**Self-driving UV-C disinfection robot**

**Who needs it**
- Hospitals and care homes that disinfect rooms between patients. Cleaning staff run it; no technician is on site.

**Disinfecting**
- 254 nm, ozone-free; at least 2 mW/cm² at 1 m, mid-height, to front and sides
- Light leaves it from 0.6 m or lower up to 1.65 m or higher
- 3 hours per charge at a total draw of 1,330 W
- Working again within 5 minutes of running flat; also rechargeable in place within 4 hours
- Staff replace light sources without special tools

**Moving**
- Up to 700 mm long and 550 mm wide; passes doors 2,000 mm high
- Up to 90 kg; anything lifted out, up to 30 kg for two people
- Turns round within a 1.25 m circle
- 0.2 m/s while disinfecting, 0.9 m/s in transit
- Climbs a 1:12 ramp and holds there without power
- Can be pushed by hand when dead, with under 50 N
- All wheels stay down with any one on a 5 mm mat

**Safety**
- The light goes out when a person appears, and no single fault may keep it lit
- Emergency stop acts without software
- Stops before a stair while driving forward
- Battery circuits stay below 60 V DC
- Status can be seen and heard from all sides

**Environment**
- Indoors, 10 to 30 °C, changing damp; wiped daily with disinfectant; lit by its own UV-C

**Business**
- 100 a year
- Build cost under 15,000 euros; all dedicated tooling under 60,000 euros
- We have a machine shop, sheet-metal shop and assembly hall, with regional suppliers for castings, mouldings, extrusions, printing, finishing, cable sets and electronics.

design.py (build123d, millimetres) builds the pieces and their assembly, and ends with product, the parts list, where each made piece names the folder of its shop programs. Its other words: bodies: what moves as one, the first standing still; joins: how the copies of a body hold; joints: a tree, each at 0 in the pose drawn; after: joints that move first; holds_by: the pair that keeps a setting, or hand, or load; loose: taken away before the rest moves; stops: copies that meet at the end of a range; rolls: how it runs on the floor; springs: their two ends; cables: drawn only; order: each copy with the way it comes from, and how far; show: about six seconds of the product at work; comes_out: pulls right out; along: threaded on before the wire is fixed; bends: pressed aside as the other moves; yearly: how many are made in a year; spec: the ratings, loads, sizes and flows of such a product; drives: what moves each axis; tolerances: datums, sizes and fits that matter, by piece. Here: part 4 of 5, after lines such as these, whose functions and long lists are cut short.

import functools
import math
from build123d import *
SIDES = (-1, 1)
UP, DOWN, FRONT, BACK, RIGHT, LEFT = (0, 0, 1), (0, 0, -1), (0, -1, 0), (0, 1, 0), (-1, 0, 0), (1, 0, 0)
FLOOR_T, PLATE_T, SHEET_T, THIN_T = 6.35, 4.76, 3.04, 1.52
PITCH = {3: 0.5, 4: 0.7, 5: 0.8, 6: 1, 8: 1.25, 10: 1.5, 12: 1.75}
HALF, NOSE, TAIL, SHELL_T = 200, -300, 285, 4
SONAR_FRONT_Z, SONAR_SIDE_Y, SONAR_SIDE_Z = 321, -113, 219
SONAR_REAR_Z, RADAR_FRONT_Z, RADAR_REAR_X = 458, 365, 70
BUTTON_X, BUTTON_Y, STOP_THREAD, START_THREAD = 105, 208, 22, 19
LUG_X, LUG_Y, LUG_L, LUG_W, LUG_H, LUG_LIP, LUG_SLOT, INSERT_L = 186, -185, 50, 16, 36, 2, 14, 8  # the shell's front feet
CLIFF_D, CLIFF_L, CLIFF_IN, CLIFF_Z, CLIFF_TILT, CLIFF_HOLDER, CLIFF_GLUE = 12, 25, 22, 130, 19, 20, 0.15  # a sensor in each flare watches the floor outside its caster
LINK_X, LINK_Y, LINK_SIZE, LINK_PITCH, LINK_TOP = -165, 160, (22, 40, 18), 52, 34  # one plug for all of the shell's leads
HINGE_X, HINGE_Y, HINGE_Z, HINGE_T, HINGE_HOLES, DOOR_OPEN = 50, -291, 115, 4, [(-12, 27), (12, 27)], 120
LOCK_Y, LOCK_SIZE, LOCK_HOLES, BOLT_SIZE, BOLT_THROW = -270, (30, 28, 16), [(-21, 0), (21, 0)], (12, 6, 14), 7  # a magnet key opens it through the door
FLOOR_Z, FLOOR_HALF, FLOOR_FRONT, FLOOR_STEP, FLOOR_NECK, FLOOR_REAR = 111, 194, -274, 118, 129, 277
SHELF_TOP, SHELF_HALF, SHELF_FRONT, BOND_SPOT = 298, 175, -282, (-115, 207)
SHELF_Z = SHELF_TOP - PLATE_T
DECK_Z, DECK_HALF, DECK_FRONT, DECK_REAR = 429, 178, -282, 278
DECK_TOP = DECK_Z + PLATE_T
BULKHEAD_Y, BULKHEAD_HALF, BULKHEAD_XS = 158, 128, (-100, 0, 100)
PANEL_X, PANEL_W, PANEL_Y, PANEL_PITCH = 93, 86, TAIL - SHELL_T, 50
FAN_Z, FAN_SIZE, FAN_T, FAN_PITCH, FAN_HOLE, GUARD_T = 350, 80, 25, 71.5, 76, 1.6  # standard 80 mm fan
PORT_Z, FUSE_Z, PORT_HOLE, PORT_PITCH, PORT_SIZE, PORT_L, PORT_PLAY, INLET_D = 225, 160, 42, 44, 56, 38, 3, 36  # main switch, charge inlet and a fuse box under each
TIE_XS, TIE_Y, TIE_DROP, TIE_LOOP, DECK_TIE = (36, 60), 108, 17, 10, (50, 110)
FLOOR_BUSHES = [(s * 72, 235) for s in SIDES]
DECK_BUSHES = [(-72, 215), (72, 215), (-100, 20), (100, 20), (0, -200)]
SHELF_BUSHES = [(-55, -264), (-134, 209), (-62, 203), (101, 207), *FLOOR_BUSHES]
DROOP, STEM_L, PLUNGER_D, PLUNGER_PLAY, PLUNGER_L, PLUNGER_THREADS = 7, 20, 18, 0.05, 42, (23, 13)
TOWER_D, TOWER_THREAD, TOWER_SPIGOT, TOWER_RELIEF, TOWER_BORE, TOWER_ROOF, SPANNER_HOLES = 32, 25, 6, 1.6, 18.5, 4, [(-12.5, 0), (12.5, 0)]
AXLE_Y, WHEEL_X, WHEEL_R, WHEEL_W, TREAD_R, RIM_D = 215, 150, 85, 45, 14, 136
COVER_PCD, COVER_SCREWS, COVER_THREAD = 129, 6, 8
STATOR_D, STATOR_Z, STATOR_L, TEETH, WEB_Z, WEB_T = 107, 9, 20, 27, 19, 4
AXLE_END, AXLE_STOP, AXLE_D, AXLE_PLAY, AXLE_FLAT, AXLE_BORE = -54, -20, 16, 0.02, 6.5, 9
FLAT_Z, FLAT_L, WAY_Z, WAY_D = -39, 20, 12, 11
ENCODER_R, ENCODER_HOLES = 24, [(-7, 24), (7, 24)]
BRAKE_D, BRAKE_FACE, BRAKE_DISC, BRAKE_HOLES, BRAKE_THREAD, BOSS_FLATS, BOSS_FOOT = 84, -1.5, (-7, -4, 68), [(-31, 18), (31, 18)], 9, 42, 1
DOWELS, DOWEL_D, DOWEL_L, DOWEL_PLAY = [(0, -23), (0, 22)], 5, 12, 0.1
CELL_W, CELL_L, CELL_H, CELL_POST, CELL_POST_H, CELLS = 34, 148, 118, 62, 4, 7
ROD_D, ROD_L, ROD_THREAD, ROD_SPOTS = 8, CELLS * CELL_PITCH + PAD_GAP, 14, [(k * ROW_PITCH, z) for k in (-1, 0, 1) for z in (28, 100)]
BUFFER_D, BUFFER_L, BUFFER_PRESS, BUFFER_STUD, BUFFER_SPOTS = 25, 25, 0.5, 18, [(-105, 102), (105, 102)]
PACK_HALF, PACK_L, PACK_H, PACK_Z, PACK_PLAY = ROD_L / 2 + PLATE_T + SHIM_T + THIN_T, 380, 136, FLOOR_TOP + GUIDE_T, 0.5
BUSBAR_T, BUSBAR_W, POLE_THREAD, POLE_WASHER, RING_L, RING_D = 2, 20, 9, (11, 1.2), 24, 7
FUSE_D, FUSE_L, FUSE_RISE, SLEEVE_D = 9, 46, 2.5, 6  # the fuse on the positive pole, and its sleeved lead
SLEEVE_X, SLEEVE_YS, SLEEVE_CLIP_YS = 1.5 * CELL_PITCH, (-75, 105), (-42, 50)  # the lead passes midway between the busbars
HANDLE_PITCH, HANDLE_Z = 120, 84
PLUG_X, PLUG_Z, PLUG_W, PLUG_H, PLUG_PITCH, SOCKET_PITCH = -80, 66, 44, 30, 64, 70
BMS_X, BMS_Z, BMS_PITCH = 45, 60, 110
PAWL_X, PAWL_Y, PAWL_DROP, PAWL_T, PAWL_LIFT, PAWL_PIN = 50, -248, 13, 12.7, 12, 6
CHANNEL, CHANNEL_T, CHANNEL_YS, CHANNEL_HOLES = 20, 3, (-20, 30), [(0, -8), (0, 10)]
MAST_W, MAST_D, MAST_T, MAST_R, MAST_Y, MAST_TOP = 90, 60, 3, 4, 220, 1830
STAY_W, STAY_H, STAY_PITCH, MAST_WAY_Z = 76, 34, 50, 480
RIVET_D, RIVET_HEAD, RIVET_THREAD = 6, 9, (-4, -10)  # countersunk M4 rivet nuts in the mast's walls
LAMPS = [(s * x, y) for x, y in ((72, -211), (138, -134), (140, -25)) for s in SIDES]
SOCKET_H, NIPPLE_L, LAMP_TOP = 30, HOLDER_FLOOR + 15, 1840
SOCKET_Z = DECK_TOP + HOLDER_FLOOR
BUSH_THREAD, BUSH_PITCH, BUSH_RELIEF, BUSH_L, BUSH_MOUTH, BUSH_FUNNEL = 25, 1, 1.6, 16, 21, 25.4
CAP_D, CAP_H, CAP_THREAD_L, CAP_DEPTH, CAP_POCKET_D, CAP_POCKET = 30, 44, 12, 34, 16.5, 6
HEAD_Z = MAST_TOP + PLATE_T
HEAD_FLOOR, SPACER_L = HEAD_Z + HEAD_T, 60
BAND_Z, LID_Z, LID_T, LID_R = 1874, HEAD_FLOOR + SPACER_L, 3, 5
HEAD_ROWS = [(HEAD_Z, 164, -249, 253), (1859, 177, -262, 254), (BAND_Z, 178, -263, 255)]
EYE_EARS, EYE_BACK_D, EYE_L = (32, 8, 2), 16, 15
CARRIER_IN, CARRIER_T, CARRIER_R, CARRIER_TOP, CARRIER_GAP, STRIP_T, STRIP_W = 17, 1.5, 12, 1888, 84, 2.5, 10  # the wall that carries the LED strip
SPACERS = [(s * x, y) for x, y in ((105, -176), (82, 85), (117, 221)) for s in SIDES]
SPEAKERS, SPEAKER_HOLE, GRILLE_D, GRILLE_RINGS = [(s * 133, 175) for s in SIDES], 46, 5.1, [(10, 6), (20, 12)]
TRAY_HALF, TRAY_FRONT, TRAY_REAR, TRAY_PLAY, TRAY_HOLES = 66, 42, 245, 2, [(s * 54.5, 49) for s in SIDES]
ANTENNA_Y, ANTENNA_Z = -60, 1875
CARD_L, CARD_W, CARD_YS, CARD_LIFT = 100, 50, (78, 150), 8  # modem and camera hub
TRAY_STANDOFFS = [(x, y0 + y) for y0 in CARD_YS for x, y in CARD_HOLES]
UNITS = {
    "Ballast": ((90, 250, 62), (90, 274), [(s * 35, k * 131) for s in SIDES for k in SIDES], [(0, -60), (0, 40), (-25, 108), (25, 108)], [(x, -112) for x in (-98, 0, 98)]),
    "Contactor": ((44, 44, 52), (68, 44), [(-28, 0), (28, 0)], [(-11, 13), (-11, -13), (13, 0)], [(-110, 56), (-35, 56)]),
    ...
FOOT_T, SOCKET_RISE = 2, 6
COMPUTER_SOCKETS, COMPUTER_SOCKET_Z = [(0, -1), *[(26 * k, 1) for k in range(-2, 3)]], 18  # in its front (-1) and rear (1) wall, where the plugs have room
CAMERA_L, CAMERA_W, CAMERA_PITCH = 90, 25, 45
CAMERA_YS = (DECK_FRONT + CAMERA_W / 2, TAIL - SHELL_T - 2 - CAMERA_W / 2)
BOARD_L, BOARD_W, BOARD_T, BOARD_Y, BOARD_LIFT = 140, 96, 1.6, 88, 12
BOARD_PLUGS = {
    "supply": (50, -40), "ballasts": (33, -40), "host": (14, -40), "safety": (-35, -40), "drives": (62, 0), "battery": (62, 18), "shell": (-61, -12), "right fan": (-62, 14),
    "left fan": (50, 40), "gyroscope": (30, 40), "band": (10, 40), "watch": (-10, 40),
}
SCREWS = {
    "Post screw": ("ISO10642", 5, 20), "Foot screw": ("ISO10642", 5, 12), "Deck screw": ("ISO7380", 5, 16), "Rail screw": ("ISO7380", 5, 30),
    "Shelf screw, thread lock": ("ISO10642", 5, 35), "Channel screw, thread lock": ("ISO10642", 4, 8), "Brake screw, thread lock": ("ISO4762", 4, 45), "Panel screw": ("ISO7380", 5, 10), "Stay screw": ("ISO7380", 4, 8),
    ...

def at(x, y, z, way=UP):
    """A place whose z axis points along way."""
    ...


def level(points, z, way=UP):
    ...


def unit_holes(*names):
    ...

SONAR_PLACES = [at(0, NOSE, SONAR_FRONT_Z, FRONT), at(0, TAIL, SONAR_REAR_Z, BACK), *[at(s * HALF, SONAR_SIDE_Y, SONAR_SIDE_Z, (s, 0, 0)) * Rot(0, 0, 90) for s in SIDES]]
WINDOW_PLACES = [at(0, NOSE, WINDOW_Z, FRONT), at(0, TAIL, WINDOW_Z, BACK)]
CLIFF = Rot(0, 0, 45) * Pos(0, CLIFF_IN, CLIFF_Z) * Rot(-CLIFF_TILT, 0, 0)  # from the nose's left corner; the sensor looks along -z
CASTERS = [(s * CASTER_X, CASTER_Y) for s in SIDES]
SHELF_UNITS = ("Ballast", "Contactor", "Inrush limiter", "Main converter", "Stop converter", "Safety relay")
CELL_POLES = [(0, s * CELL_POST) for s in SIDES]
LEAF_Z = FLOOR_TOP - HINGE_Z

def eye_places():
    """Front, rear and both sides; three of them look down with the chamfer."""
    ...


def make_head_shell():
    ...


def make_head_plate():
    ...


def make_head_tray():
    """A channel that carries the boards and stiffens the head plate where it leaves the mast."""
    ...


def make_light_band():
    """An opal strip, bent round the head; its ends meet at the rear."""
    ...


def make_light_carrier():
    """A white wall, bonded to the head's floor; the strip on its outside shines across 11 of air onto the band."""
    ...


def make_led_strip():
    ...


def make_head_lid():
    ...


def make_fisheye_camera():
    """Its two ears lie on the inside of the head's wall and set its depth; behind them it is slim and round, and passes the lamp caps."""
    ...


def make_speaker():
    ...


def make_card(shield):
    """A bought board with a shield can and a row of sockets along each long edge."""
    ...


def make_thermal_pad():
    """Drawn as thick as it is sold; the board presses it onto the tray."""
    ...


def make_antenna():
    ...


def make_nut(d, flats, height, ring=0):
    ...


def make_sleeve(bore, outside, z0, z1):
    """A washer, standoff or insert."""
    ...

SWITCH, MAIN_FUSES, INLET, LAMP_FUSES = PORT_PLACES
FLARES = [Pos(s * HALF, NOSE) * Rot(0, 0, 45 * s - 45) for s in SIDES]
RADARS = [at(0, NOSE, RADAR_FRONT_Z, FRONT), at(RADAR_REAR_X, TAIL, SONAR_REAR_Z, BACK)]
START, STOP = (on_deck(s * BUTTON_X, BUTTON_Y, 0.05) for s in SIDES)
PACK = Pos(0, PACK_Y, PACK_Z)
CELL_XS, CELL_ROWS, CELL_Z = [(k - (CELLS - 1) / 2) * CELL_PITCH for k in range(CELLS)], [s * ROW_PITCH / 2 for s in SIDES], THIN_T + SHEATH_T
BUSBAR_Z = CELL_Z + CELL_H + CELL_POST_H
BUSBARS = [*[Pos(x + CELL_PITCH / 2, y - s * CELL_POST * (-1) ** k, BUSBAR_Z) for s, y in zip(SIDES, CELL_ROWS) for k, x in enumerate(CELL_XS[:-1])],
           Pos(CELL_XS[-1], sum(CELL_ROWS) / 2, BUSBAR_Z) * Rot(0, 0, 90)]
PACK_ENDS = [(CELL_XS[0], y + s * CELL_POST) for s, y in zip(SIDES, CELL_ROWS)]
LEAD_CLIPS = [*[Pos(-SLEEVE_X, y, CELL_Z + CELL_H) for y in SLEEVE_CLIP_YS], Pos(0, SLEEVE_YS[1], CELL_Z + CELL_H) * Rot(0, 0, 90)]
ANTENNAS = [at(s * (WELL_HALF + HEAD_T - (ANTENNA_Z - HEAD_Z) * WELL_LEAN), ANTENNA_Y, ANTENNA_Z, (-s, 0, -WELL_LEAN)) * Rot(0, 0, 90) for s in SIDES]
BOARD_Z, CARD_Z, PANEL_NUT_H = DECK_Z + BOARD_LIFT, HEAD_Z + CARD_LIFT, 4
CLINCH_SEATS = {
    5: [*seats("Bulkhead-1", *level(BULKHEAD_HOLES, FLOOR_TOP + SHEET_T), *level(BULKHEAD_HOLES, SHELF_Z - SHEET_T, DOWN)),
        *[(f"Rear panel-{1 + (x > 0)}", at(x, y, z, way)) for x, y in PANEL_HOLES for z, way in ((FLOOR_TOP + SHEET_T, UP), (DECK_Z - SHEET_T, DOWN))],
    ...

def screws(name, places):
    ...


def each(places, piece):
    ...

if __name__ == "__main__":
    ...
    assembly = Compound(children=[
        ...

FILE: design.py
        Pos(0, 0, MAST_TOP) * make_head_plate(),  # Head plate-1
        make_head_shell(),  # Head shell-1
        Pos(0, 0, HEAD_Z) * make_head_tray(),  # Head tray-1
        *screws("Tray screw", level(TRAY_HOLES, HEAD_Z + SHEET_T)),  # Tray screw
        at(0, MAST_Y, HEAD_Z + SHEET_T + 1.5) * make_sleeve(18, 21, 0, 4.8),  # Cable tie-1
        *each(level(TRAY_STANDOFFS, HEAD_Z), make_sleeve(3, 4.2, 0, CARD_LIFT)),  # Card standoff
        Pos(0, CARD_YS[1], HEAD_Z + SHEET_T) * make_thermal_pad(),  # Thermal pad-1
        Pos(0, CARD_YS[0], CARD_Z) * make_card((50, 26, 5)),  # Modem-1
        Pos(0, CARD_YS[1], CARD_Z) * make_card((24, 20, 3)),  # Camera hub-1
        *screws("Card screw", level(TRAY_STANDOFFS, CARD_Z + BOARD_T)),  # Card screw
        *each(eye_places(), make_fisheye_camera()),  # Fisheye camera
        *each(level(SPEAKERS, HEAD_FLOOR), make_speaker()),  # Speaker
        *each(level(SPACERS, HEAD_FLOOR), make_nut(4, 8, SPACER_L)),  # Lid spacer
        *screws("Head screw", level(SPACERS, MAST_TOP, DOWN)),  # Head screw
        Pos(0, 0, BAND_Z) * make_light_band(),  # Light band-1
        Pos(0, 0, HEAD_FLOOR) * make_light_carrier(),  # Light carrier-1
        Pos(0, 0, BAND_Z + 2) * make_led_strip(),  # LED strip-1
        *each(ANTENNAS, make_antenna()),  # Antenna
        make_head_lid(),  # Head lid-1
        *screws("Lid screw", level(SPACERS, LID_Z + LID_T)),  # Lid screw
    ])


# ---------------------------------------------------------------- Cables

BEND = 3.2  # least bend radius, in diameters
POWER, SIGNAL, LAMP_LEAD = "#d9641e rubber", "black rubber", "white rubber"


def lead(d, finish, *corners, body="frame"):
    """A cable in straight runs from corner to corner, with a round bend at each."""
    points = [Vector(corner) for corner in corners]
    ways = [(b - a).normalized() for a, b in zip(points, points[1:])]
    through = [(points[0], ways[0])]
    for corner, before, after in zip(points[1:], ways, ways[1:]):
        reach = BEND * d * math.tan(math.radians(before.get_angle(after)) / 2)
        through += [(corner - before * reach, before), (corner + after * reach, after)]
    through.append((points[-1], ways[-1]))
    return {"d": d, "finish": finish, "through": [[body, [round(v, 2) for v in point], [round(v, 3) for v in way]] for point, way in through]}


def run(z, *stations):
    """Corners of a level run, each over or under its station."""
    return [(station[0], station[1], z) for station in stations]


def bridge(start, z, *stations):
    """From one upright terminal to another, by a level run."""
    return [start, *run(z, start, *stations), stations[-1]]


def terminal(name, number, copy=0, aside=0):
    (_, _, height), _, _, sockets, places = UNITS[name]
    return places[copy][0] + sockets[number][0] + aside, places[copy][1] + sockets[number][1], SHELF_TOP + height + SOCKET_RISE


def from_computer(number, z):
    """Out of a socket, straight for the length of a plug and a bend, and then up or down to z."""
    (x, k), (_, width, _), (_, y) = COMPUTER_SOCKETS[number], UNITS["Computer"][0], UNITS["Computer"][4][0]
    mouth = y + k * (width / 2 + SOCKET_RISE)
    return [*run(DECK_TOP + COMPUTER_SOCKET_Z, (x, mouth), (x, mouth + k * 47)), (x, mouth + k * 47, z)]


def from_port(place, dx, dz, reach):
    """Straight forward out of the back of a unit in a rear panel."""
    x, z = place.position.X + dx, place.position.Z + dz
    return run(z, (x, PORT_Y), (x, PORT_Y - reach))


def plug(name):
    return BOARD_PLUGS[name][0], BOARD_Y + BOARD_PLUGS[name][1], BOARD_Z + BOARD_T


def card(number, x, row):
    return x, CARD_YS[number] + 20 * row, CARD_Z + BOARD_T + SOCKET_RISE


def near(centre, dx, dy):
    return centre[0] + dx, centre[1] + dy


def on(place, x, y, z):
    return tuple((place * Pos(x, y, z)).position)


def through_deck(start, z0, hole, z1, *stations):
    """From a terminal on one side of the lamp deck, through a bush, to one on the other."""
    return [start, *run(z0, start, hole), *run(z1, hole, *stations), stations[-1]]


def up_mast(x, dy, dz, z, *stations):
    """From a bush in the mast's side, up inside it, and out into the head."""
    return [(x, MAST_Y + dy, MAST_WAY_Z + dz), *run(z, (x, MAST_Y + dy), *stations)]


RIGHT_FLOOR, LEFT_FLOOR = FLOOR_BUSHES
RIGHT_REAR, LEFT_REAR, RIGHT_MIDDLE, LEFT_MIDDLE, _ = DECK_BUSHES
LOCK_WAY, MAIN_WAY, SMALL_WAY, LAMP_WAY, *_ = SHELF_BUSHES
DRIVER_Y, DRIVER_Z = UNITS["Motor driver"][4][0][1] + UNITS["Motor driver"][0][1] / 2 + SOCKET_RISE, FLOOR_Z - TIE_DROP
SOCKET_Y, SOCKET_LEVEL, PORT_Y = BULKHEAD_Y + SHEET_T + 14, PACK_Z + PLUG_Z, PANEL_Y - PORT_L
SENSOR_BACK, CAMERA_Z, POLE_Z = SHELL_T + 8, DECK_Z - CAMERA_W / 2, BUSBAR_Z + RING_D / 2
EYES = eye_places()


def battery_leads():
    plus, minus, manager = near(PACK_ENDS[0], 0, FUSE_L), near(PACK_ENDS[1], 0, RING_L), PACK_L / 2 - SHEET_T - 22
    lane, rail, roof, back, (fore, aft) = ROD_L / 2 - 4, manager + 8, BMS_Z + 30, PACK_L / 2 - 14, SLEEVE_YS
    to_plug = ((5, POWER, 12), (5, SIGNAL, 6), (3, SIGNAL, 0), (4, POWER, -6), (4, SIGNAL, -12))
    routes = [(SLEEVE_D, POWER, [*run(BUSBAR_Z + FUSE_RISE, plus, (plus[0], fore), (-SLEEVE_X, fore), (-SLEEVE_X, aft), (SLEEVE_X, aft), (SLEEVE_X, rail)), (SLEEVE_X, rail, roof)]),
              (5, SIGNAL, [*run(POLE_Z, minus, (minus[0], rail + 9.5), (BMS_X - 35, rail + 5)), (BMS_X - 35, rail + 5, roof)]),
              (3, LAMP_LEAD, [*run(POLE_Z, (CELL_XS[-1] + 9, PACK_ENDS[0][1]), (lane, PACK_ENDS[0][1] + 6), (lane, rail), (BMS_X + 35, rail)), (BMS_X + 35, rail, roof)]),
              *[(d, finish, run(PLUG_Z + dz, (BMS_X - 48, rail), (BMS_X - 65, rail), (-45, back - 17), (PLUG_X, back - 17), (PLUG_X, back))) for d, finish, dz in to_plug]]
    return [lead(d, finish, *[on(PACK, *corner) for corner in corners], body="battery") for d, finish, corners in routes]


def wheel_leads(s):
    """Phases and encoder lie side by side in the hollow axle, and leave it downward inside the hub; the brake's lead runs under them."""
    phase, signal, x = AXLE_Y - 1.5, AXLE_Y + 2.3, s * (WHEEL_X + WAY_Z + 1.5)
    start = lambda lane, y: [(s * lane, DRIVER_Y, DRIVER_Z), (s * lane, 120, DRIVER_Z), (s * lane, 170, WHEEL_R), (s * lane, y, WHEEL_R), (x, y, WHEEL_R)]
    under = s * (TIE_XS[1] - 0.3)
    return [lead(4, POWER, *start(TIE_XS[1] + 2, phase), (x, phase, WHEEL_R - 33)),
            lead(3, SIGNAL, *start(TIE_XS[1] - 1.6, signal), *[(x, AXLE_Y + dy, WHEEL_R + dz) for dy, dz in ((2.3, -25), (24, -25), (24, ENCODER_R - 0.5), (11, ENCODER_R - 0.5))]),
            lead(3, POWER, *run(DRIVER_Z - 3, (under, DRIVER_Y), (under, 120)), *run(WHEEL_R - 13, (under, 165), (under, AXLE_Y - 32), (s * (WHEEL_X + AXLE_STOP), AXLE_Y - 32)))]


def power_leads():
    floor, low, bond = near(RIGHT_FLOOR, 2, -2), WHEEL_R - 9, near(BOND_SPOT, RING_L, 0)
    drives, lamps, limited = near(MAIN_WAY, -5.3, 0.5), near(MAIN_WAY, 4.3, -0.5), near(LAMP_WAY, -4, 0)
    main, stop = near(SMALL_WAY, 5, -4), near(SMALL_WAY, -1, -6)
    to = lambda z, *stations: [*run(z, *stations), stations[-1]]

    def feed(n, dz, way, tied):
        """From its fuse straight up through the shelf, well inboard of the wheel, and through the tie under the deck to a ballast."""
        (dx, dy), (x, z) = way, tied
        return lead(4.5, POWER, *from_port(LAMP_FUSES, LAMP_WAY[0] + dx - PANEL_X, dz, PORT_Y - LAMP_WAY[1] - dy),
                    *to(DECK_Z - TIE_DROP + z, near(LAMP_WAY, dx, dy), near(DECK_TIE, x, 35 - x), near(DECK_TIE, x, -35), terminal("Ballast", 2, n)))

    return [
        lead(10, POWER, *run(SOCKET_LEVEL, (PLUG_X - 10, SOCKET_Y), (PLUG_X - 10, SOCKET_Y + 16)), *from_port(SWITCH, -10, 5, 16)[::-1]),
        lead(10, POWER, *from_port(SWITCH, 10, 3, 33), *from_port(MAIN_FUSES, 10, 2, 33)[::-1]),
        lead(9, POWER, *from_port(INLET, -8, 0, 29), (52, 172, 212), *run(SOCKET_LEVEL, (0, 172), (PLUG_X + PLUG_W / 2 + 4, 172))),
        # Drives
        lead(8, POWER, *from_port(MAIN_FUSES, -12, -4, 27), (*drives, 200), *to(389, drives, (-145, 100), terminal("Contactor", 1))),
        lead(8, POWER, *bridge(terminal("Contactor", 0), 382, terminal("Inrush limiter", 0))),
        lead(8, POWER, *bridge(terminal("Inrush limiter", 1), 363, (*floor, low)), *run(low, (-TIE_XS[0], 180)), *run(DRIVER_Z, (-TIE_XS[0], 120), (-TIE_XS[0], DRIVER_Y))),
        # Lamps
        lead(10, POWER, *from_port(MAIN_FUSES, -10, 9, 32), (*lamps, 232), *to(412, lamps, terminal("Contactor", 1, 1))),
        lead(10, POWER, *bridge(terminal("Contactor", 0, 1), 389, terminal("Inrush limiter", 0, 1))),
        lead(10, POWER, *bridge(terminal("Inrush limiter", 1, 1), 370, (30, 174), (*limited, FUSE_Z + 9)), (limited[0], PORT_Y, FUSE_Z + 9)),
        feed(0, -2, (4, 5.5), (-2.3, -1.4)), feed(1, -7, (7, 1), (0, 2.7)), feed(2, -12, (4, -5.5), (2.3, -1.4)),
        # Converters and bonding
        lead(5, POWER, *from_port(MAIN_FUSES, -5, -15, PORT_Y - main[1]), (*main, FUSE_Z - 15), *to(357, main, (-48, 172), (0, 163), terminal("Main converter", 0))),
        lead(4, POWER, *from_port(MAIN_FUSES, -11, -13, PORT_Y - stop[1] + 6), (*stop, FUSE_Z - 7), *to(349, stop, (-60, 168), terminal("Stop converter", 1))),
        lead(5, "#3f9b3a rubber", from_port(MAIN_FUSES, 12, -13, 0)[0], (bond[0] + 17, bond[1], FUSE_Z - 13), *run(SHELF_Z - RING_D / 2, near(bond, 17, 0), bond)),
        lead(5, POWER, *from_computer(5, 486), *run(486, near(LEFT_MIDDLE, 5, -2)), *to(405, near(LEFT_MIDDLE, 5, -2), terminal("Main converter", 1, aside=3.5))),
        lead(4, POWER, *through_deck(terminal("Main converter", 1, aside=-3.5), 411, near(LEFT_MIDDLE, -5, 2), 460, plug("supply"))),
    ]


def lamp_leads():
    feeds = [(1, 0), (1, 1), (0, 0), (2, 0), (0, 1), (2, 1)]
    return [
        *[lead(5, LAMP_LEAD, *bridge(terminal("Ballast", socket, n), 390, (x, y, SOCKET_Z + 10 - NIPPLE_L))) for (x, y), (n, socket) in zip(LAMPS, feeds)],
        lead(3, SIGNAL, *through_deck(plug("ballasts"), 466, near(LEFT_MIDDLE, -2, -6), 380, terminal("Ballast", 3, 2, 3.5))),
        *[lead(3, SIGNAL, *bridge(terminal("Ballast", 3, n + 1, -3.5), 377, near(terminal("Ballast", 3, n + 1), -25, -18), near(terminal("Ballast", 3, n), 25, -18), terminal("Ballast", 3, n, 3.5))) for n in (0, 1)],
    ]


def stop_leads():
    pilot, door = near(LAMP_WAY, -1.5, 7.5), SHELF_Z - 11
    return [
        lead(4, SIGNAL, *bridge(terminal("Stop converter", 0), 390, terminal("Safety relay", 2))),
        *[lead(3, SIGNAL, *bridge(terminal("Safety relay", n), z, terminal("Contactor", 2, 1 - n))) for n, z in enumerate((386, 394))],
        lead(3, SIGNAL, *run(PORT_Z + 12, (pilot[0], PORT_Y), pilot), *run(384, pilot, terminal("Safety relay", 3)), terminal("Safety relay", 3)),
        lead(5, SIGNAL, *through_deck(plug("safety"), 459, near(RIGHT_MIDDLE, 0, -2), 401, (20, 30), (70, 88), terminal("Safety relay", 4))),
        lead(3, SIGNAL, *run(door, (-LOCK_SIZE[0] / 2, LOCK_Y + 10), LOCK_WAY), *run(385, LOCK_WAY, (20, -180), (40, -20), terminal("Safety relay", 5)), terminal("Safety relay", 5)),
    ]


def shell_leads():
    """All are clipped to the inside of the shell, and end at its one plug; from the socket one cable goes on to the interface board."""
    nose, flank, z, top = NOSE + SHELL_T + 4, HALF - SHELL_T - 4, DECK_TOP + LINK_TOP - 6, DECK_TOP + LINK_TOP
    fore, aft, tail = LINK_Y - LINK_SIZE[1] / 2, LINK_Y + LINK_SIZE[1] / 2, TAIL - SENSOR_BACK
    side = lambda s: (s * flank, SONAR_SIDE_Y, SONAR_SIDE_Z + 25)
    front = lambda x, low, riser, high: [*run(low, (x, nose), (riser, nose)), *run(high - 18, (riser, nose), (-120, -268), (-168, -220), (5 - flank, -160)), *run(high, (5 - flank, 100), (5 - flank, fore))]
    cliff = lambda s: [*[on(FLARES[s > 0] * CLIFF, 0, 0, CLIFF_L + rise) for rise in (0, 15)], (s * flank, -228, 215), (s * flank, SONAR_SIDE_Y - 8, 275), (s * flank, SONAR_SIDE_Y - 8, z - 14)]
    over = lambda y, *stations: [*run(506, *stations, (LINK_X, y)), (LINK_X, y, top)]
    return [
        lead(3, SIGNAL, *front(-25, SONAR_FRONT_Z, -66, z - 2)),
        lead(4, SIGNAL, *front(-22, RADAR_FRONT_Z, -60, z + 2)),
        lead(3, SIGNAL, *cliff(-1), *run(z + 4, (-flank, 100), (-flank, fore))),
        lead(3, SIGNAL, *cliff(1), (flank, fore + 4, z + 4), (160, fore + 4, 502), *run(502, (LINK_X - 5, fore + 4)), (LINK_X - 5, fore + 4, top)),
        lead(3, SIGNAL, side(-1), *run(z - 18, side(-1)), *run(z, (-flank, 100), (-flank, fore))),
        lead(3, SIGNAL, side(1), *run(z - 18, side(1)), (flank, fore + 10, z), (160, fore + 10, 506), *over(fore + 10)),
        lead(3, SIGNAL, *run(SONAR_REAR_Z, (-25, tail + 4), (-140, tail + 4), (-188, 235), (-188, aft))),
        lead(4, SIGNAL, *run(z + 2, (RADAR_REAR_X, tail), (RADAR_REAR_X, 259), (-135, 259), (-178, 228), (-178, aft))),
        lead(4, SIGNAL, on(STOP, 0, 0, -42), on(STOP, 0, 0, -62), (BUTTON_X, LINK_Y + 8, 470), *over(LINK_Y + 8, (BUTTON_X, LINK_Y + 8))),
        lead(3, SIGNAL, on(START, 0, 0, -30), on(START, 0, 0, -68), *run(z, (LINK_X, 205), (LINK_X, aft))),
        lead(6, SIGNAL, *run(DECK_TOP + 10, (LINK_X + LINK_SIZE[0] / 2, LINK_Y), (LINK_X + 40, LINK_Y)), *run(466, (-100, 120), plug("shell")), plug("shell")),
    ]


def sensor_leads():
    lanes = (TIE_XS[0] + 1.6, TIE_XS[0] - 1.6)
    fan = lambda s: (s * PANEL_X, PANEL_Y - SHEET_T - FAN_T + 5, FAN_Z + FAN_SIZE / 2)
    driver, gyro, rear, manager = near(LEFT_FLOOR, -4, -2), near(LEFT_FLOOR, 4, 2), near(RIGHT_REAR, 4, 4), near(SMALL_WAY, -6, 0)
    return [
        lead(3, SIGNAL, *through_deck(fan(-1), 403, near(RIGHT_REAR, -5, 0), 456, (-77, 125), plug("right fan"))),
        lead(3, SIGNAL, *through_deck(fan(1), 403, near(LEFT_REAR, 6, 2), 464, (78, 160), plug("left fan"))),
        lead(3, SIGNAL, *run(DRIVER_Z, (lanes[0], DRIVER_Y), (lanes[0], 120)), *run(78, (40, 180), driver), *run(380, driver), *run(415, near(LEFT_REAR, -5, -2)), *run(472, near(LEFT_REAR, -5, -2), (86, 110), plug("drives")), plug("drives")),
        lead(3, SIGNAL, *run(DRIVER_Z + 8, (15, UNITS["Gyroscope"][4][0][1]), (lanes[1], UNITS["Gyroscope"][4][0][1])), *run(DRIVER_Z, (lanes[1], 100), (lanes[1], 120)), *run(73, (30, 185), gyro), *run(350, gyro), *run(392, near(LEFT_REAR, 0, -6)),
             *run(468, near(LEFT_REAR, 0, -6), (60, 170), plug("gyroscope")), plug("gyroscope")),
        lead(3, SIGNAL, *run(SOCKET_LEVEL, (manager[0], SOCKET_Y), manager), *run(380, manager), *run(415, near(RIGHT_REAR, 2, -6)), *run(465, near(RIGHT_REAR, 2, -6), (-55, 112), plug("battery")), plug("battery")),
        lead(3, SIGNAL, *from_computer(4, 474), *run(474, plug("host")), plug("host")),
        lead(4, SIGNAL, *from_computer(0, CAMERA_Z - 6), (0, CAMERA_YS[0] + CAMERA_W / 2, CAMERA_Z - 6)),
        lead(4, SIGNAL, *from_computer(1, 478), *run(478, (-68, 60), rear), *run(CAMERA_Z - 4, rear, (rear[0], CAMERA_YS[1]), (-CAMERA_L / 2, CAMERA_YS[1]))),
    ]


def head_leads():
    over, strip = LID_Z - 7, HEAD_ROWS[-1][3] - CARRIER_IN + STRIP_T / 2
    supply = near(LEFT_REAR, 0, 5)
    to_mast = lambda n, x, dy, dz: [*from_computer(n, 488), (x, 150, 488), *run(MAST_WAY_Z + dz, (x, 185), (x, MAST_Y + dy))]
    return [
        lead(5, POWER, *through_deck(terminal("Main converter", 2), 400, supply, MAST_WAY_Z, supply)[:-2], *up_mast(6, 0, 0, 1872, card(1, 6, 1)), card(1, 6, 1)),
        lead(5, SIGNAL, *to_mast(2, -72, 4, 2), *up_mast(-5, 4, 2, 1880, (-20, 180), card(0, -20, 1)), card(0, -20, 1)),
        lead(4, SIGNAL, *to_mast(3, -62, -4, 2), *up_mast(-4, -4, 2, 1866, card(1, -6, 1)), card(1, -6, 1)),
        lead(3, SIGNAL, plug("band"), *run(MAST_WAY_Z + 5, plug("band"), (62, 165), (62, MAST_Y - 5)), *up_mast(2, -5, 5, BAND_Z + 7, (20, strip), (CARRIER_GAP / 2, strip))),
        lead(3, SIGNAL, plug("watch"), *run(MAST_WAY_Z - 4, plug("watch"), (-57, 175), (-57, MAST_Y + 6)), *up_mast(2, 6, -4, 1886, (16, 205), card(1, 13, 1)), card(1, 13, 1)),
        lead(3, POWER, *bridge(card(1, 0, -1), 1862, card(0, 0, 1))),
        lead(3, SIGNAL, on(EYES[0], 0, 0, -EYE_L), on(EYES[0], 0, 0, -2 * EYE_L), *run(over, (60, -236), (128, -170), (122, 30), (100, 115), card(1, 15, -1)), card(1, 15, -1)),
        lead(3, SIGNAL, on(EYES[1], EYE_BACK_D / 2, 0, -12.5), on(EYES[1], 46, 0, -12.5), *run(1864, (46, 200), card(1, 20, 1)), card(1, 20, 1)),
        *[lead(3, SIGNAL, on(eye, EYE_BACK_D / 2, 0, -12.5), on(eye, 60, 0, -12.5), *run(1866, (s * 100, 120), card(1, s * 30, -1)), card(1, s * 30, -1)) for s, eye in zip(SIDES, EYES[2:])],
        *[lead(3, SIGNAL, *bridge((x, y, HEAD_FLOOR + 18), 1870, card(1, s * 33, 1))) for s, (x, y) in zip(SIDES, SPEAKERS)],
        *[lead(2, SIGNAL, on(antenna, 0, 0, -4), on(antenna, 0, 0, -12), *run(ANTENNA_Z, (s * 114, 40), card(0, s * 30, -1)), card(0, s * 30, -1)) for s, antenna in zip(SIDES, ANTENNAS)],
    ]


CABLES = [*battery_leads(), *power_leads(), *wheel_leads(-1), *wheel_leads(1), *lamp_leads(), *stop_leads(), *shell_leads(), *sensor_leads(), *head_leads()]

# ---------------------------------------------------------------- The product

def copies(name, last, first=1):
    return [f"{name}-{n}" for n in range(first, last + 1)]


def put(names, way=UP, travel=60):
    return {"put": [names] if isinstance(names, str) else names, "from": list(way), "travel": travel}


def group(name, first, *steps):
    return {"group": name, "steps": [{"put": [first] if isinstance(first, str) else first}, *steps]}


def made(material, finish, **more):
    return {"material": material, "finish": finish, **more}


def bought(what, finish, grams, **more):
    return {"bought": what, "finish": finish, "grams": grams, **more}


def thread(d, start, end, male=False, pitch=None):
    return {"male": male, "d": d, "pitch": pitch or PITCH[d], "from": list(start), "to": list(end)}


def tapped(d, points, z0, z1):
    return [thread(d, (x, y, z0), (x, y, z1)) for x, y in points]


def fine(d, z0, z1, male=False, centres=((0, 0),)):
    return [thread(d, (x, y, z0), (x, y, z1), male, 1) for x, y in centres]


PLATE, SHEET, PROFILE = "aluminium 6061-T6", "aluminium 5052-H32", "aluminium 6063-T6"
WHITE, GREY, DARK, BLACK, METAL, ANODISED = "#e9eaf0 paint", "#a9acb8 paint", "#33363b paint", "black plastic", "aluminium", "#1b1c1f aluminium"
MOTOR = "frameless outrunner servo motor 122 x 20, 48 V 200 W, 6 A, 16 A peak, 30 poles, with Hall sensors"
ENCODER = "magnetic ring encoder, 4096 counts a turn"
CASTER = "swivel caster 80 x 28, M12 stem with a hexagon and a thread-locking patch, 60 kg"
LAMP = "UV-C amalgam lamp 19 x 1330, 254 nm, 190 W, G10q"
BRAKE = "spring-applied brake 84 x 18.5, 5 N m, released by 24 V 10 W or by its latching hand lever, which has a contact, for a 42 square hub"
CASE_HANDLE = "sprung folding case handle 100 x 50, 50 kg, with a stop at 90 degrees"
HINGE = "torque hinge 40 wide, 0.5 N m, with a stop at 120 degrees"
DOOR_LOCK = "concealed slam lock for a magnet key, holds 300 N, with a sprung ejector of 12 to 9 N over 15 mm and a two-channel door contact 24 V 1 A"
STOP_UNIT = "emergency stop button 22 mm, latching, two normally closed contacts 24 V 3 A"
ISOLATOR = "rotary battery switch 60 V 100 A"

MADE = {
    "Base shell": made("PA6", WHITE), "Battery door": made("ABS", WHITE), "Mast fairing": made("PA12", WHITE),
    "Window": made("acrylic", BLACK), "Shell lug": made("PA12", "white plastic"),
    "Floor plate": made("mild steel S235", DARK, threads=fine(TOWER_THREAD, 0, FLOOR_T, centres=CASTERS)),
    "Post": made(PROFILE, METAL), "Cross rail": made(PROFILE, METAL), "Top skid": made("acetal (POM)", BLACK),
    "Shelf": made(PLATE, METAL), "Lamp deck": made(PLATE, METAL), "Bulkhead": made(SHEET, METAL), "Rear panel": made(SHEET, METAL),
    "Belly pan": made(SHEET, DARK), "Pan end": made(SHEET, DARK), "Mast stay": made(SHEET, METAL), "Battery guide": made("acetal (POM)", BLACK),
    "Axle clamp": made(PLATE, METAL), "Axle": made("stainless steel 303", "stainless steel"), "Wheel hub": made(PLATE, ANODISED),
    "Hub cover": made(PLATE, ANODISED),
    "Battery tub": made(SHEET, METAL), "Battery lid": made(SHEET, METAL), "Battery front": made(SHEET, METAL), "Battery back": made(SHEET, METAL),
    "End plate": made(PLATE, METAL), "Tie rod": made("stainless steel 303", "stainless steel"), "Interface board": made("FR4", "green plastic"),
    "Mast": made(PROFILE, "#2f78be paint"), "Mast shoe": made(PLATE, METAL), "Collar": made("PA12", GREY),
    "Lamp holder": made(PLATE, METAL), "Lamp guide": made("PTFE", BLACK, threads=fine(BUSH_THREAD, BUSH_L, BUSH_RELIEF, True)),
    "Lamp cap": made(PLATE, METAL, threads=fine(BUSH_THREAD, 0, CAP_THREAD_L)), "Lamp spring": made("stainless steel 304", "stainless steel"),
    "Head plate": made(PLATE, DARK, threads=fine(BUSH_THREAD, 0, PLATE_T, centres=LAMPS)), "Head shell": made("ABS", GREY), "Head tray": made(SHEET, METAL),
    "Light band": made("acrylic", "#9ff0ff plastic"), "Head lid": made("ABS", GREY), "Battery skid": made("acetal (POM)", BLACK),
    "Insulating sheet": made("PC V0", BLACK), "Cleat": made(PLATE, METAL), "Pawl": made(PLATE, METAL), "Pawl channel": made(PROFILE, METAL), "Pawl spring": made("stainless steel 304", "stainless steel"),
    "Caster tower": made(PLATE, METAL, threads=fine(TOWER_THREAD, -TOWER_SPIGOT, -TOWER_RELIEF, True)), "Caster plunger": made("stainless steel 303", "stainless steel"),
    "Caster spring": made("spring steel", "steel"), "Light carrier": made("ABS", "white plastic"), "Handle shim": made(SHEET, METAL), "Cliff holder": made("PA12", "white plastic"),
}

BOUGHT = {
    "Cable bush": bought("nylon snap bush for a 22 mm hole", BLACK, 1, material="PA6"),
    "Way bush": bought("nylon cable bush 11 x 9.6 x 6", BLACK, 0.2, material="PA6"), "Axle bush": bought("nylon cable bush 9 x 8 x 10", BLACK, 0.2, material="PA6"),
    "Tie mount": bought("nylon stand-off cable tie mount 17 high, M4 stud, with its tie", BLACK, 1, material="PA6", threads=[thread(4, (0, 0, 6), (0, 0, 0), True)]),
    "Cable tie": bought("nylon cable tie 4.8 wide", BLACK, 0.5, material="PA6"),
    "Rivet nut": bought("countersunk blind rivet nut M4, 6 mm hole, grip 2 to 3.5", "zinc steel", 1.5, threads=tapped(4, [(0, 0)], *RIVET_THREAD), set=True),
    "M4 clinch nut": {"bought": "CLINCH M4"}, "M5 clinch nut": {"bought": "CLINCH M5"}, "Fan guard": bought("wire finger guard for an 80 mm fan", "chrome", 15),
    "Key": bought("parallel key DIN 6885 A 5 x 5 x 12", "steel", 2), "Circlip": bought("circlip DIN 471 17 x 1", "blackened steel", 1, flexible=True), "Clamp dowel": {"bought": f"ISO2338 {DOWEL_D}x{DOWEL_L}"},
    "Brake body": bought(BRAKE, "blackened steel", 520, threads=tapped(4, BRAKE_HOLES, AXLE_STOP, AXLE_STOP + BRAKE_THREAD)), "Brake disc": bought(BRAKE, BLACK, 15),
    "Brake lever": bought(BRAKE, "blackened steel", 35),
    "Motor stator": bought(MOTOR, "copper", 900), "Motor rotor": bought(MOTOR, "steel", 400),
    "Encoder head": bought(ENCODER, BLACK, 6, threads=tapped(3, ENCODER_HOLES, WEB_Z, WEB_Z - 8)), "Encoder ring": bought(ENCODER, "blackened steel", 8),
    "Tyre": bought("solid rubber tyre 170 x 45", "black rubber", 380, material="rubber"),
    # All four bearings have rubber seals on both sides (2RS)
    "Cover bearing inner ring": {"bought": "BEARING 6003"}, "Cover bearing outer ring": {"bought": "BEARING 6003"},
    "Hub bearing inner ring": {"bought": "BEARING 6903"}, "Hub bearing outer ring": {"bought": "BEARING 6903"},
    "Caster stem": bought(CASTER, "zinc steel", 90, threads=[thread(12, (0, 0, FLOOR_Z + STEM_L), (0, 0, FLOOR_Z), True)]),
    "Caster fork": bought(CASTER, "#6d7076 steel", 260), "Caster wheel": bought(CASTER, "black rubber", 140),
    "Tower bush": bought("self-lubricating polymer plain bush 18 x 20 x 30", "#55585c plastic", 3),
    "Stop screw, thread lock": bought("shoulder screw ISO 7379 8 x 40, M6", "blackened steel", 23, threads=[thread(6, (0, 0, -11), (0, 0, 0), True)]),
    "Buffer": bought("rubber buffer 25 x 25, 40 Shore A, with an M6 x 18 stud", "black rubber", 24, material="rubber NR", threads=[thread(6, (0, 0, -BUFFER_STUD), (0, 0, 0), True)]),
    "Buffer nut": {"bought": "ISO7040 M6"}, "Pawl pin": {"bought": f"ISO2338 {PAWL_PIN}x{CHANNEL}"},
    "Battery socket": bought("blind-mate drawer socket, floating contacts, 4 x 60 A and 4 signals", BLACK, 90),
    "Battery plug": bought("blind-mate drawer plug with shrouded contacts, 4 x 60 A and 4 signals", BLACK, 80),
    "Cell": bought("rechargeable prismatic lithium-ion NMC battery cell 3.7 V 78 Ah, 148 x 34 x 118, in an insulating wrap", "#2d62b8 plastic", 1450, material="aluminium 3003-H14",
                   threads=tapped(5, CELL_POLES, CELL_H + CELL_POST_H, CELL_H + CELL_POST_H - POLE_THREAD)),
    "Cell pad": bought("self-adhesive flame-retardant polyurethane foam compression pad 140 x 110 x 1.7", BLACK, 6, material="foam"),
    "Busbar": bought("flexible nickel-plated copper cell link 20 x 2, for M5 poles 35.2 apart", "nickel", 19, material="copper"),
    "Pole screw": bought("button head screw M5 x 10 with a captive conical spring washer DIN 6796", "zinc steel", 3,
                         threads=[thread(5, (0, 0, POLE_WASHER[1] - SCREWS["Pole screw"][2]), (0, 0, 0), True)]),
    "Ring terminal": bought("crimped ring terminal M5, 6 mm2", "tin", 4, material="copper"),
    "Pole fuse": bought("bolt-on cable fuse 63 A 80 V DC, breaks 10 kA, insulated, with an M5 eye and a crimp barrel for 6 mm2", BLACK, 14),
    "Lead clip": bought("self-adhesive nylon clip for a 6 mm cable", BLACK, 0.6, material="PA6"),
    "Bonding terminal": bought("crimped ring terminal M4, 6 mm2", "tin", 4, material="copper"),
    "Battery manager": bought("battery management board 14S 60 A with fuse, protection, thermistors and a separate 30 A charge port, fused, which blocks reverse current", "#1f6b3a plastic", 260,
                              threads=tapped(4, [(s * BMS_PITCH / 2, 0) for s in SIDES], 0, 6)),
    "Battery handle": bought("bow handle 12 x 120, M5", ANODISED, 55, threads=tapped(5, [(s * HANDLE_PITCH / 2, 0) for s in SIDES], 0, 16)),
    "Side handle": bought(CASE_HANDLE, "zinc steel", 70), "Side handle bail": bought(CASE_HANDLE, "zinc steel", 105),
    "Ballast": bought("twin preheat ballast for UV-C amalgam lamps, 42 to 60 V DC, 2 x 190 W, with fused supply and enable input", METAL, 2100),
    "Contactor": bought("two-pole DC contactor 60 V 50 A, coil 24 V with suppressor and two mirror contacts", BLACK, 380),
    "Inrush limiter": bought("DC inrush current limiter 60 V 40 A: a 4.7 ohm precharge resistor that its own relay bridges after 0.3 s", METAL, 140),
    "Main fuse box": bought("four-way panel fuse box 80 V with negative bus: lamps 40 A, drives 20 A, converters 5 and 2 A", BLACK, 110),
    "Lamp fuse box": bought("three-way panel fuse box 80 V with negative bus: three ballasts 15 A", BLACK, 110),
    "Shell socket": bought("blind-mate socket, 20 ways 24 V 3 A, with an insert that floats 3 mm", BLACK, 18), "Shell plug": bought("blind-mate plug, 20 ways 24 V 3 A, on a foot", BLACK, 18),
    "Mast seal": bought("self-adhesive closed-cell EPDM sponge strip 10 x 3", "grey rubber", 2, material="foam"),
    "Holder seal": bought("self-adhesive closed-cell EPDM sponge washer 42 x 23 x 5", "black rubber", 1, material="foam"),
    "Lamp seal": {"bought": "ORING 18.5x2", "material": "rubber FKM"},
    "Main converter": bought("DC converter 48 V (36 to 72) to 12 V 120 W", METAL, 480), "Stop converter": bought("DC converter 48 V (36 to 72) to 24 V 30 W", METAL, 120),
    "Safety relay": bought("two-channel safety relay 24 V with reset input", "#e8c21a plastic", 200),
    "Motor driver": bought("dual servo driver 48 V (to 72), 2 x 15 A, 30 A peak, RS-485, two brake outputs 24 V 0.5 A and two release inputs; its outputs are open when it is unpowered", "#26282c paint", 520),
    "Gyroscope": bought("gyroscope and accelerometer module 5 V, I2C", BLACK, 25),
    "Computer": bought("embedded graphics computer 12 V 30 W with heat sink", "#4a4d52 paint", 850),
    "Board standoff": {"bought": f"STANDOFF M3x{BOARD_LIFT}"}, "Card standoff": {"bought": f"STANDOFF M3x{CARD_LIFT}"},
    "Depth camera": bought("stereo depth camera 90 x 25 x 25, USB 5 V 3 W", "#4a4d52 paint", 75, threads=tapped(3, [(s * CAMERA_PITCH / 2, 0) for s in SIDES], 0, -7)),
    "Fan": bought("fan 80 x 80 x 25, 12 V 2 W", BLACK, 90), "Fan nut": {"bought": "ISO10511 M4"},
    "Ultrasonic sensor": bought("twin ultrasonic range sensor 5 V 0.1 W", BLACK, 20),
    "Radar": bought("60 GHz FMCW people-tracking radar sensor 12 V 2 W for moving vehicles, RS-485, with a pulsed clear output", BLACK, 20),
    "Cliff sensor": bought("time-of-flight cliff sensor 12 x 25, 5 V 0.1 W, with a switching output", BLACK, 6),
    "Lug insert": {"bought": f"INSERT M4x{INSERT_L}"},
    "Emergency stop switch": bought(STOP_UNIT, BLACK, 35, threads=fine(STOP_THREAD, -14, 0, True)), "Emergency stop button": bought(STOP_UNIT, "#a5141c plastic", 25),
    "Stop nut": bought("panel nut M22x1", "zinc steel", 8, threads=fine(STOP_THREAD, 0, PANEL_NUT_H)),
    "Start button": bought("piezo push button 19 mm, 24 V 0.2 A", "stainless steel", 30, threads=fine(START_THREAD, -14, 0, True)),
    "Start nut": bought("panel nut M19x1", "zinc steel", 5, threads=fine(START_THREAD, 0, PANEL_NUT_H)),
    "Main switch": bought(ISOLATOR, BLACK, 150), "Switch knob": bought(ISOLATOR, "#a5141c plastic", 10),
    "Charge inlet": bought("keyed touch-safe charging socket 60 V 40 A with female contacts, pilot and interlock", BLACK, 90),
    "Inlet cap": bought("rubber sealing cap for a 36 mm charging socket", "black rubber", 5, material="rubber EPDM"),
    "Hinge base": bought(HINGE, "stainless steel", 35, threads=tapped(4, HINGE_HOLES, LEAF_Z, LEAF_Z + HINGE_T)), "Hinge leaf": bought(HINGE, "stainless steel", 25),
    "Door lock": bought(DOOR_LOCK, BLACK, 45), "Lock bolt": bought(DOOR_LOCK, "zinc steel", 7), "Lock ejector": bought(DOOR_LOCK, "zinc steel", 5),
    "Lock keeper": bought("keeper for a concealed slam lock, with a foot 50 x 40 for bonding", BLACK, 12),
    "Lamp socket": bought("ceramic four-pin socket G10q, 600 V 2 A, on an M10x1 lamp pipe", "white ceramic", 25, threads=fine(10, -NIPPLE_L, 0, True)),
    "Socket washer": {"bought": "ISO7089 M10"}, "Socket nut": {"bought": "ISO4035 M10x1"},
    "Lamp base": bought(LAMP, "#a9adbd ceramic", 35), "UV lamp": bought(LAMP, "#f2fbff plastic", 190, material="glass"), "Lamp end": bought(LAMP, "#3b3e44 ceramic", 20),
    "Modem": bought("Wi-Fi and LTE router board 12 V 5 W", "#1f6b3a plastic", 60),
    "Camera hub": bought("four-camera vision board 12 V 12 W with a person-detecting processor, heartbeat output, USB link and stereo amplifier", "#1f6b3a plastic", 60),
    "Thermal pad": bought("self-adhesive ultra-soft silicone thermal gap pad 50 x 30 x 6, 3 W/mK, 20 Shore 00, insulating", "grey rubber", 27, material="silicone"),
    "Fisheye camera": bought("fisheye camera module, 200 degrees, USB 5 V 1 W", BLACK, 15), "Speaker": bought("loudspeaker 52 mm, 8 ohm 3 W", BLACK, 60),
    "Lid spacer": bought(f"hexagon spacer M4 x {SPACER_L}", METAL, 9, threads=tapped(4, [(0, 0)], 0, SPACER_L)),
    "LED strip": bought("cyan LED strip in silicone, 12 V 8 W, self-adhesive", "#9ff0ff plastic", 45), "Antenna": bought("self-adhesive Wi-Fi and LTE antenna", BLACK, 4),
}

WHEEL_SIDES = ((1, -1, "right"), (2, 1, "left"))
CELL_COUNT, SHELF_UNIT_COPIES = 2 * CELLS, [c for name in SHELF_UNITS for c in copies(name, len(UNITS[name][4]))]
PACK_COUNTS = {"Cell": CELL_COUNT, "Cell pad": CELL_COUNT + 2, "End plate": 2, "Tie rod": len(ROD_SPOTS), "Rod screw": 2 * len(ROD_SPOTS), "Insulating sheet": 2, "Busbar": len(BUSBARS),
               "Ring terminal": 1, "Pole fuse": 1, "Lead clip": len(LEAD_CLIPS), "Pole screw": 2 * CELL_COUNT, "Pack screw, thread lock": 8, "Plug screw": 4, "Handle screw": 2,
               "Handle shim": 2, "Side handle": 2, "Side handle screw, thread lock": 8, "Cleat": 2, "Cleat screw, thread lock": 4}
SHELF_BUSH_COPIES = copies("Cable bush", 10 + len(SHELF_BUSHES), 11)
DOOR_OPENED = {"bolt": BOLT_THROW, "door": DOOR_OPEN}


def wheel_joins(n):
    # The bearings' inner rings stand still under the load and are a push fit on the axle
    pairs = [("Motor stator", "Axle", "press"), ("Key", "Axle", "press"), ("Tower bush", "Caster tower", "press"), ("Axle clamp", "Axle", "clamp"), ("Cover bearing inner ring", "Axle", "press"),
             ("Hub bearing inner ring", "Axle", "press"), ("Cover bearing outer ring", "Hub cover", "press"), ("Hub bearing outer ring", "Wheel hub", "press"),
             ("Motor rotor", "Wheel hub", "glue"), ("Tyre", "Wheel hub", "glue"), ("Encoder ring", "Hub cover", "glue"), ("Way bush", "Axle", "glue"), ("Axle bush", "Axle", "glue")]
    return [[f"{a}-{n}", f"{b}-{n}", how] for a, b, how in pairs] + joined(copies("Clamp dowel", 2 * n, 2 * n - 1), f"Axle clamp-{n}", "press")


def joined(names, host, how):
    return [[name, host, how] for name in names]


def wheel_steps(n, s, side):
    out, back = (s, 0, 0), (-s, 0, 0)
    bearing = lambda name: [f"{name} bearing inner ring-{n}", f"{name} bearing outer ring-{n}"]
    return [
        group(f"{side} stator", f"Motor stator-{n}", put(f"Encoder head-{n}", back, 30), put(copies("Encoder screw, thread lock", 2 * n, 2 * n - 1), out, 30)),
        group(f"{side} hub", f"Wheel hub-{n}", put(bearing("Hub"), back, 50), put(f"Motor rotor-{n}", back, 50), put(f"Tyre-{n}", back, 60)),
        group(f"{side} cover", f"Hub cover-{n}", put(bearing("Cover"), out, 20), put(f"Encoder ring-{n}", out, 20)),
        group(f"{side} wheel", f"Axle-{n}", put([f"Key-{n}", f"Way bush-{n}"], DOWN, 20), put(f"Axle bush-{n}", back, 20), put(f"@{side} stator", out, 50), put(f"@{side} hub", out, 60), put(f"@{side} cover", back, 80),
              put(copies("Cover screw, thread lock", COVER_SCREWS * n, COVER_SCREWS * (n - 1) + 1), back, 30), put(f"Circlip-{n}", back, 60), put([f"Brake body-{n}", f"Brake disc-{n}", f"Brake lever-{n}"], back, 70),
              put(f"Axle clamp-{n}", back, 50), put(copies("Brake screw, thread lock", 2 * n, 2 * n - 1), back), put(copies("Clamp dowel", 2 * n, 2 * n - 1), UP, 20),
              put(f"Axle set screw, thread lock-{n}", DOWN, 30), put(copies("Pinch screw", 2 * n, 2 * n - 1), DOWN, 40)),
        put(f"@{side} wheel", DOWN, 120),
        group(f"{side} tower", f"Caster tower-{n}", put(f"Tower bush-{n}", DOWN, 40)), put(f"@{side} tower"),
        group(f"{side} leg", [f"Caster stem-{n}", f"Caster fork-{n}", f"Caster wheel-{n}"], put(f"Caster plunger-{n}", UP, 30)),
        put(f"Caster spring-{n}", DOWN, 80), put(f"@{side} leg", DOWN), put(f"Stop screw, thread lock-{n}", UP),
    ]


def from_both_sides(name, count, first=1, travel=40):
    """Screws whose first half goes in from the right and whose second from the left."""
    half = count // 2
    return [put(copies(name, first + half * (k + 1) - 1, first + half * k), (s, 0, 0), travel) for k, s in enumerate(SIDES)]


def along(place, sign=1):
    return tuple(round(sign * v, 4) for v in Plane(place).z_dir)


CLINCH_NUTS = [(f"M{d} clinch nut-{n}", host, along(place)) for d, nuts in CLINCH_SEATS.items() for n, (host, place) in enumerate(nuts, 1)]


def nuts_in(*hosts):
    return [nut for nut, host, _ in CLINCH_NUTS if host in hosts]


def clinching(host):
    """A step for each side that a piece's clinch nuts are pressed in from."""
    ways = dict.fromkeys(way for _, seat, way in CLINCH_NUTS if seat == host)
    return [put([nut for nut, *seat in CLINCH_NUTS if seat == [host, way]], way, 20) for way in ways]


ORDER = [
    {"put": ["Floor plate-1"]},
    put(copies("Cable bush", 2)), put(copies("Battery guide", 2)), put(copies("Guide screw, thread lock", 6)),
    put("Battery skid-1"), put(copies("Skid screw, thread lock", 2)), put(copies("Tie mount", 4), DOWN),
    put("Mast shoe-1"), put(copies("Shoe screw, thread lock", 4), DOWN),
    put(copies("Post", 4)), put(copies("Post screw", 8), DOWN),
    group("bulkhead", "Bulkhead-1", *clinching("Bulkhead-1"), put("Battery socket-1", BACK), put(copies("Socket screw", 2), BACK), put(copies("Buffer", 2), FRONT), put(copies("Buffer nut", 2), BACK)),
    put("@bulkhead", UP, 350), put(copies("Foot screw", 3), DOWN),
    *[step for wheel in WHEEL_SIDES for step in wheel_steps(*wheel)], put(copies("Clamp screw, thread lock", 8)),
    put(["Motor driver-1", "Gyroscope-1"], DOWN), put(copies("Driver screw", 6), DOWN),
    *[group(f"{side} pan end", f"Pan end-{n}", *clinching(f"Pan end-{n}")) for n, _, side in WHEEL_SIDES],
    group("pan", "Belly pan-1", put("@right pan end"), put("@left pan end"), put(copies("Pan end screw", 2), FRONT), put(copies("Pan end screw", 4, 3), BACK)), put("@pan", DOWN, 120), put(copies("Pan screw", 6), DOWN),
    group("sprung pawl", "Pawl-1", put("Pawl spring-1", UP, 20)),
    group("shelf", "Shelf-1", put("Pawl channel-1", DOWN), put(copies("Channel screw, thread lock", 2), DOWN), put("@sprung pawl", DOWN, 40), put("Pawl pin-1", LEFT, 150),
          put(copies("Cross rail", 2), DOWN), put(copies("Top skid", 2), DOWN), put(copies("Shelf screw, thread lock", 6), DOWN),
          put(["Door lock-1", "Lock bolt-1", "Lock ejector-1"], DOWN), put(copies("Lock screw", 2), DOWN), put(SHELF_BUSH_COPIES),
          put(SHELF_UNIT_COPIES), put(copies("Unit screw", len(unit_holes(*SHELF_UNITS))), UP, 100), put("Bonding terminal-1", DOWN), put("Bonding screw-1", DOWN)),
    put("@shelf", UP, 200), *from_both_sides("Rail screw", 4), put(copies("Panel screw", 7, 5), UP, 160),
    *[step for n, s, side in WHEEL_SIDES for step in (
        group(f"{side} panel", f"Rear panel-{n}", *clinching(f"Rear panel-{n}"), put(["Main switch-1", "Switch knob-1"] if s < 0 else "Charge inlet-1", BACK),
              put("Main fuse box-1" if s < 0 else "Lamp fuse box-1", BACK), put(copies("Port screw", 8 * n, 8 * n - 7), BACK),
              put(f"Fan-{n}", FRONT), put(copies("Fan screw", 4 * n, 4 * n - 3), BACK), put(f"Fan guard-{n}", FRONT), put(copies("Fan nut", 4 * n, 4 * n - 3), FRONT)),
        put(f"@{side} panel", BACK))],
    put(copies("Foot screw", 7, 4), DOWN),
    group("deck", "Lamp deck-1", put(copies("Board standoff", 4), DOWN), put(copies("Cable bush", 7, 3)), put("Tie mount-5", DOWN), put(copies("Depth camera", 2), DOWN), put(copies("Camera screw", 4)),
          put("Computer-1"), put(copies("Computer screw", 4)), put("Shell socket-1"), put(copies("Link screw", 2)), put(copies("Lamp holder", 6)), put(copies("Lamp socket", 6), UP, 120),
          put(copies("Socket washer", 6), DOWN), put(copies("Socket nut", 6), DOWN), put(copies("Lamp seal", 6), UP, 20)),
    put("@deck"), put(copies("Deck screw", 8), UP, 120), put(copies("Panel screw", 4)),
    group("mast", "Mast-1", put(copies("Rivet nut", 4), FRONT, 20)),
    put("@mast", UP, 450), put(copies("Mast screw", 4), BACK), put("Mast stay-1", UP, 100), put(copies("Stay screw", 2)), put(copies("Stay wall screw", 2), FRONT, 30),
    *from_both_sides("Cable bush", 2, 8), put("Interface board-1"), put(copies("Board screw", 4)),
    *[group(f"{side} cliff", f"Cliff holder-{n}", put(f"Cliff sensor-{n}", along(flare * CLIFF), 30)) for (n, _, side), flare in zip(WHEEL_SIDES, FLARES)],
    group("shell", "Base shell-1", *[put(f"Window-{n}", along(p), 20) for n, p in enumerate(WINDOW_PLACES, 1)],
          *[{"put": [f"Ultrasonic sensor-{n}"], "path": [[40 * v for v in along(p, -1)], [0, 0, -480]]} for n, p in enumerate(SONAR_PLACES, 1)],
          *[{"put": [f"Radar-{n}"], "path": [[40 * v for v in along(p, -1)], [0, 0, -480]]} for n, p in enumerate(RADARS, 1)],
          put("@right cliff", DOWN, 100), put("@left cliff", DOWN, 100), put(copies("Shell lug", 2), DOWN, 100), put(copies("Lug insert", 2), DOWN, 80), put(copies("Holder seal", 6), DOWN, 450),
          {"put": ["Shell plug-1"], "path": [[60, 0, 0], [0, 0, -450]]}, put("Mast fairing-1"), put("Mast seal-1", UP, 20),
          put(["Emergency stop switch-1", "Emergency stop button-1"], along(STOP)), put("Start button-1", along(START)),
          {"put": ["Stop nut-1", "Start nut-1"], "path": [[45 * v for v in along(STOP, -1)], [0, 0, -450]]}),
    put("@shell", UP, 1800), put(copies("Tail screw, thread lock", 4), BACK), put(copies("Lug screw", 2), DOWN), put("Inlet cap-1", BACK, 20),
    put("Collar-1", UP, 180), put(copies("Collar screw", 2), FRONT), put("Mast shoe-2"), put(copies("Mast screw", 8, 5), BACK),
    group("light", "Light carrier-1", put("LED strip-1", UP, 20)),
    group("head shell", "Head shell-1", *[{"put": [f"Fisheye camera-{n}"], "path": [[13 * v for v in along(p, -1)], [0, 0, 70]]} for n, p in enumerate(eye_places(), 1)], put(copies("Speaker", 2), UP, 70),
          put(copies("Antenna", 2), UP, 70), put("@light", UP, 70), put("Light band-1")),
    group("tray", "Head tray-1", put(copies("Card standoff", 8), DOWN), put("Cable bush-10"), put("Thermal pad-1"), put(["Modem-1", "Camera hub-1"]), put(copies("Card screw", 8))),
    group("head", "Head plate-1", put(copies("Lamp guide", 6), DOWN), put("@head shell"), put(copies("Lid spacer", 6), UP, 70), put(copies("Head screw", 6), DOWN)),
    put("@head"), {"put": ["@tray"], "path": [[0, 0, 7], [0, -12, 0], [0, 0, 70]]}, put(copies("Shoe screw, thread lock", 8, 5) + copies("Tray screw", 2), UP, 90), put("Cable tie-1", UP, 90),
    *[put([f"Lamp base-{n}", f"UV lamp-{n}", f"Lamp end-{n}"], UP, 1450) for n in range(1, 7)],
    *[step for n in range(1, 7) for step in (group(f"cap {n}", f"Lamp cap-{n}", put(f"Lamp spring-{n}", DOWN)), put(f"@cap {n}", UP, 70))],
    put("Head lid-1"), put(copies("Lid screw", 6)),
    group("pack front", "Battery front-1", *clinching("Battery front-1"), put("Battery handle-1", FRONT), put(copies("Handle screw", 2), BACK)),
    group("pack back", "Battery back-1", *clinching("Battery back-1"), put("Battery manager-1", FRONT), put("Battery plug-1", BACK), put(copies("Plug screw", 4), BACK)),
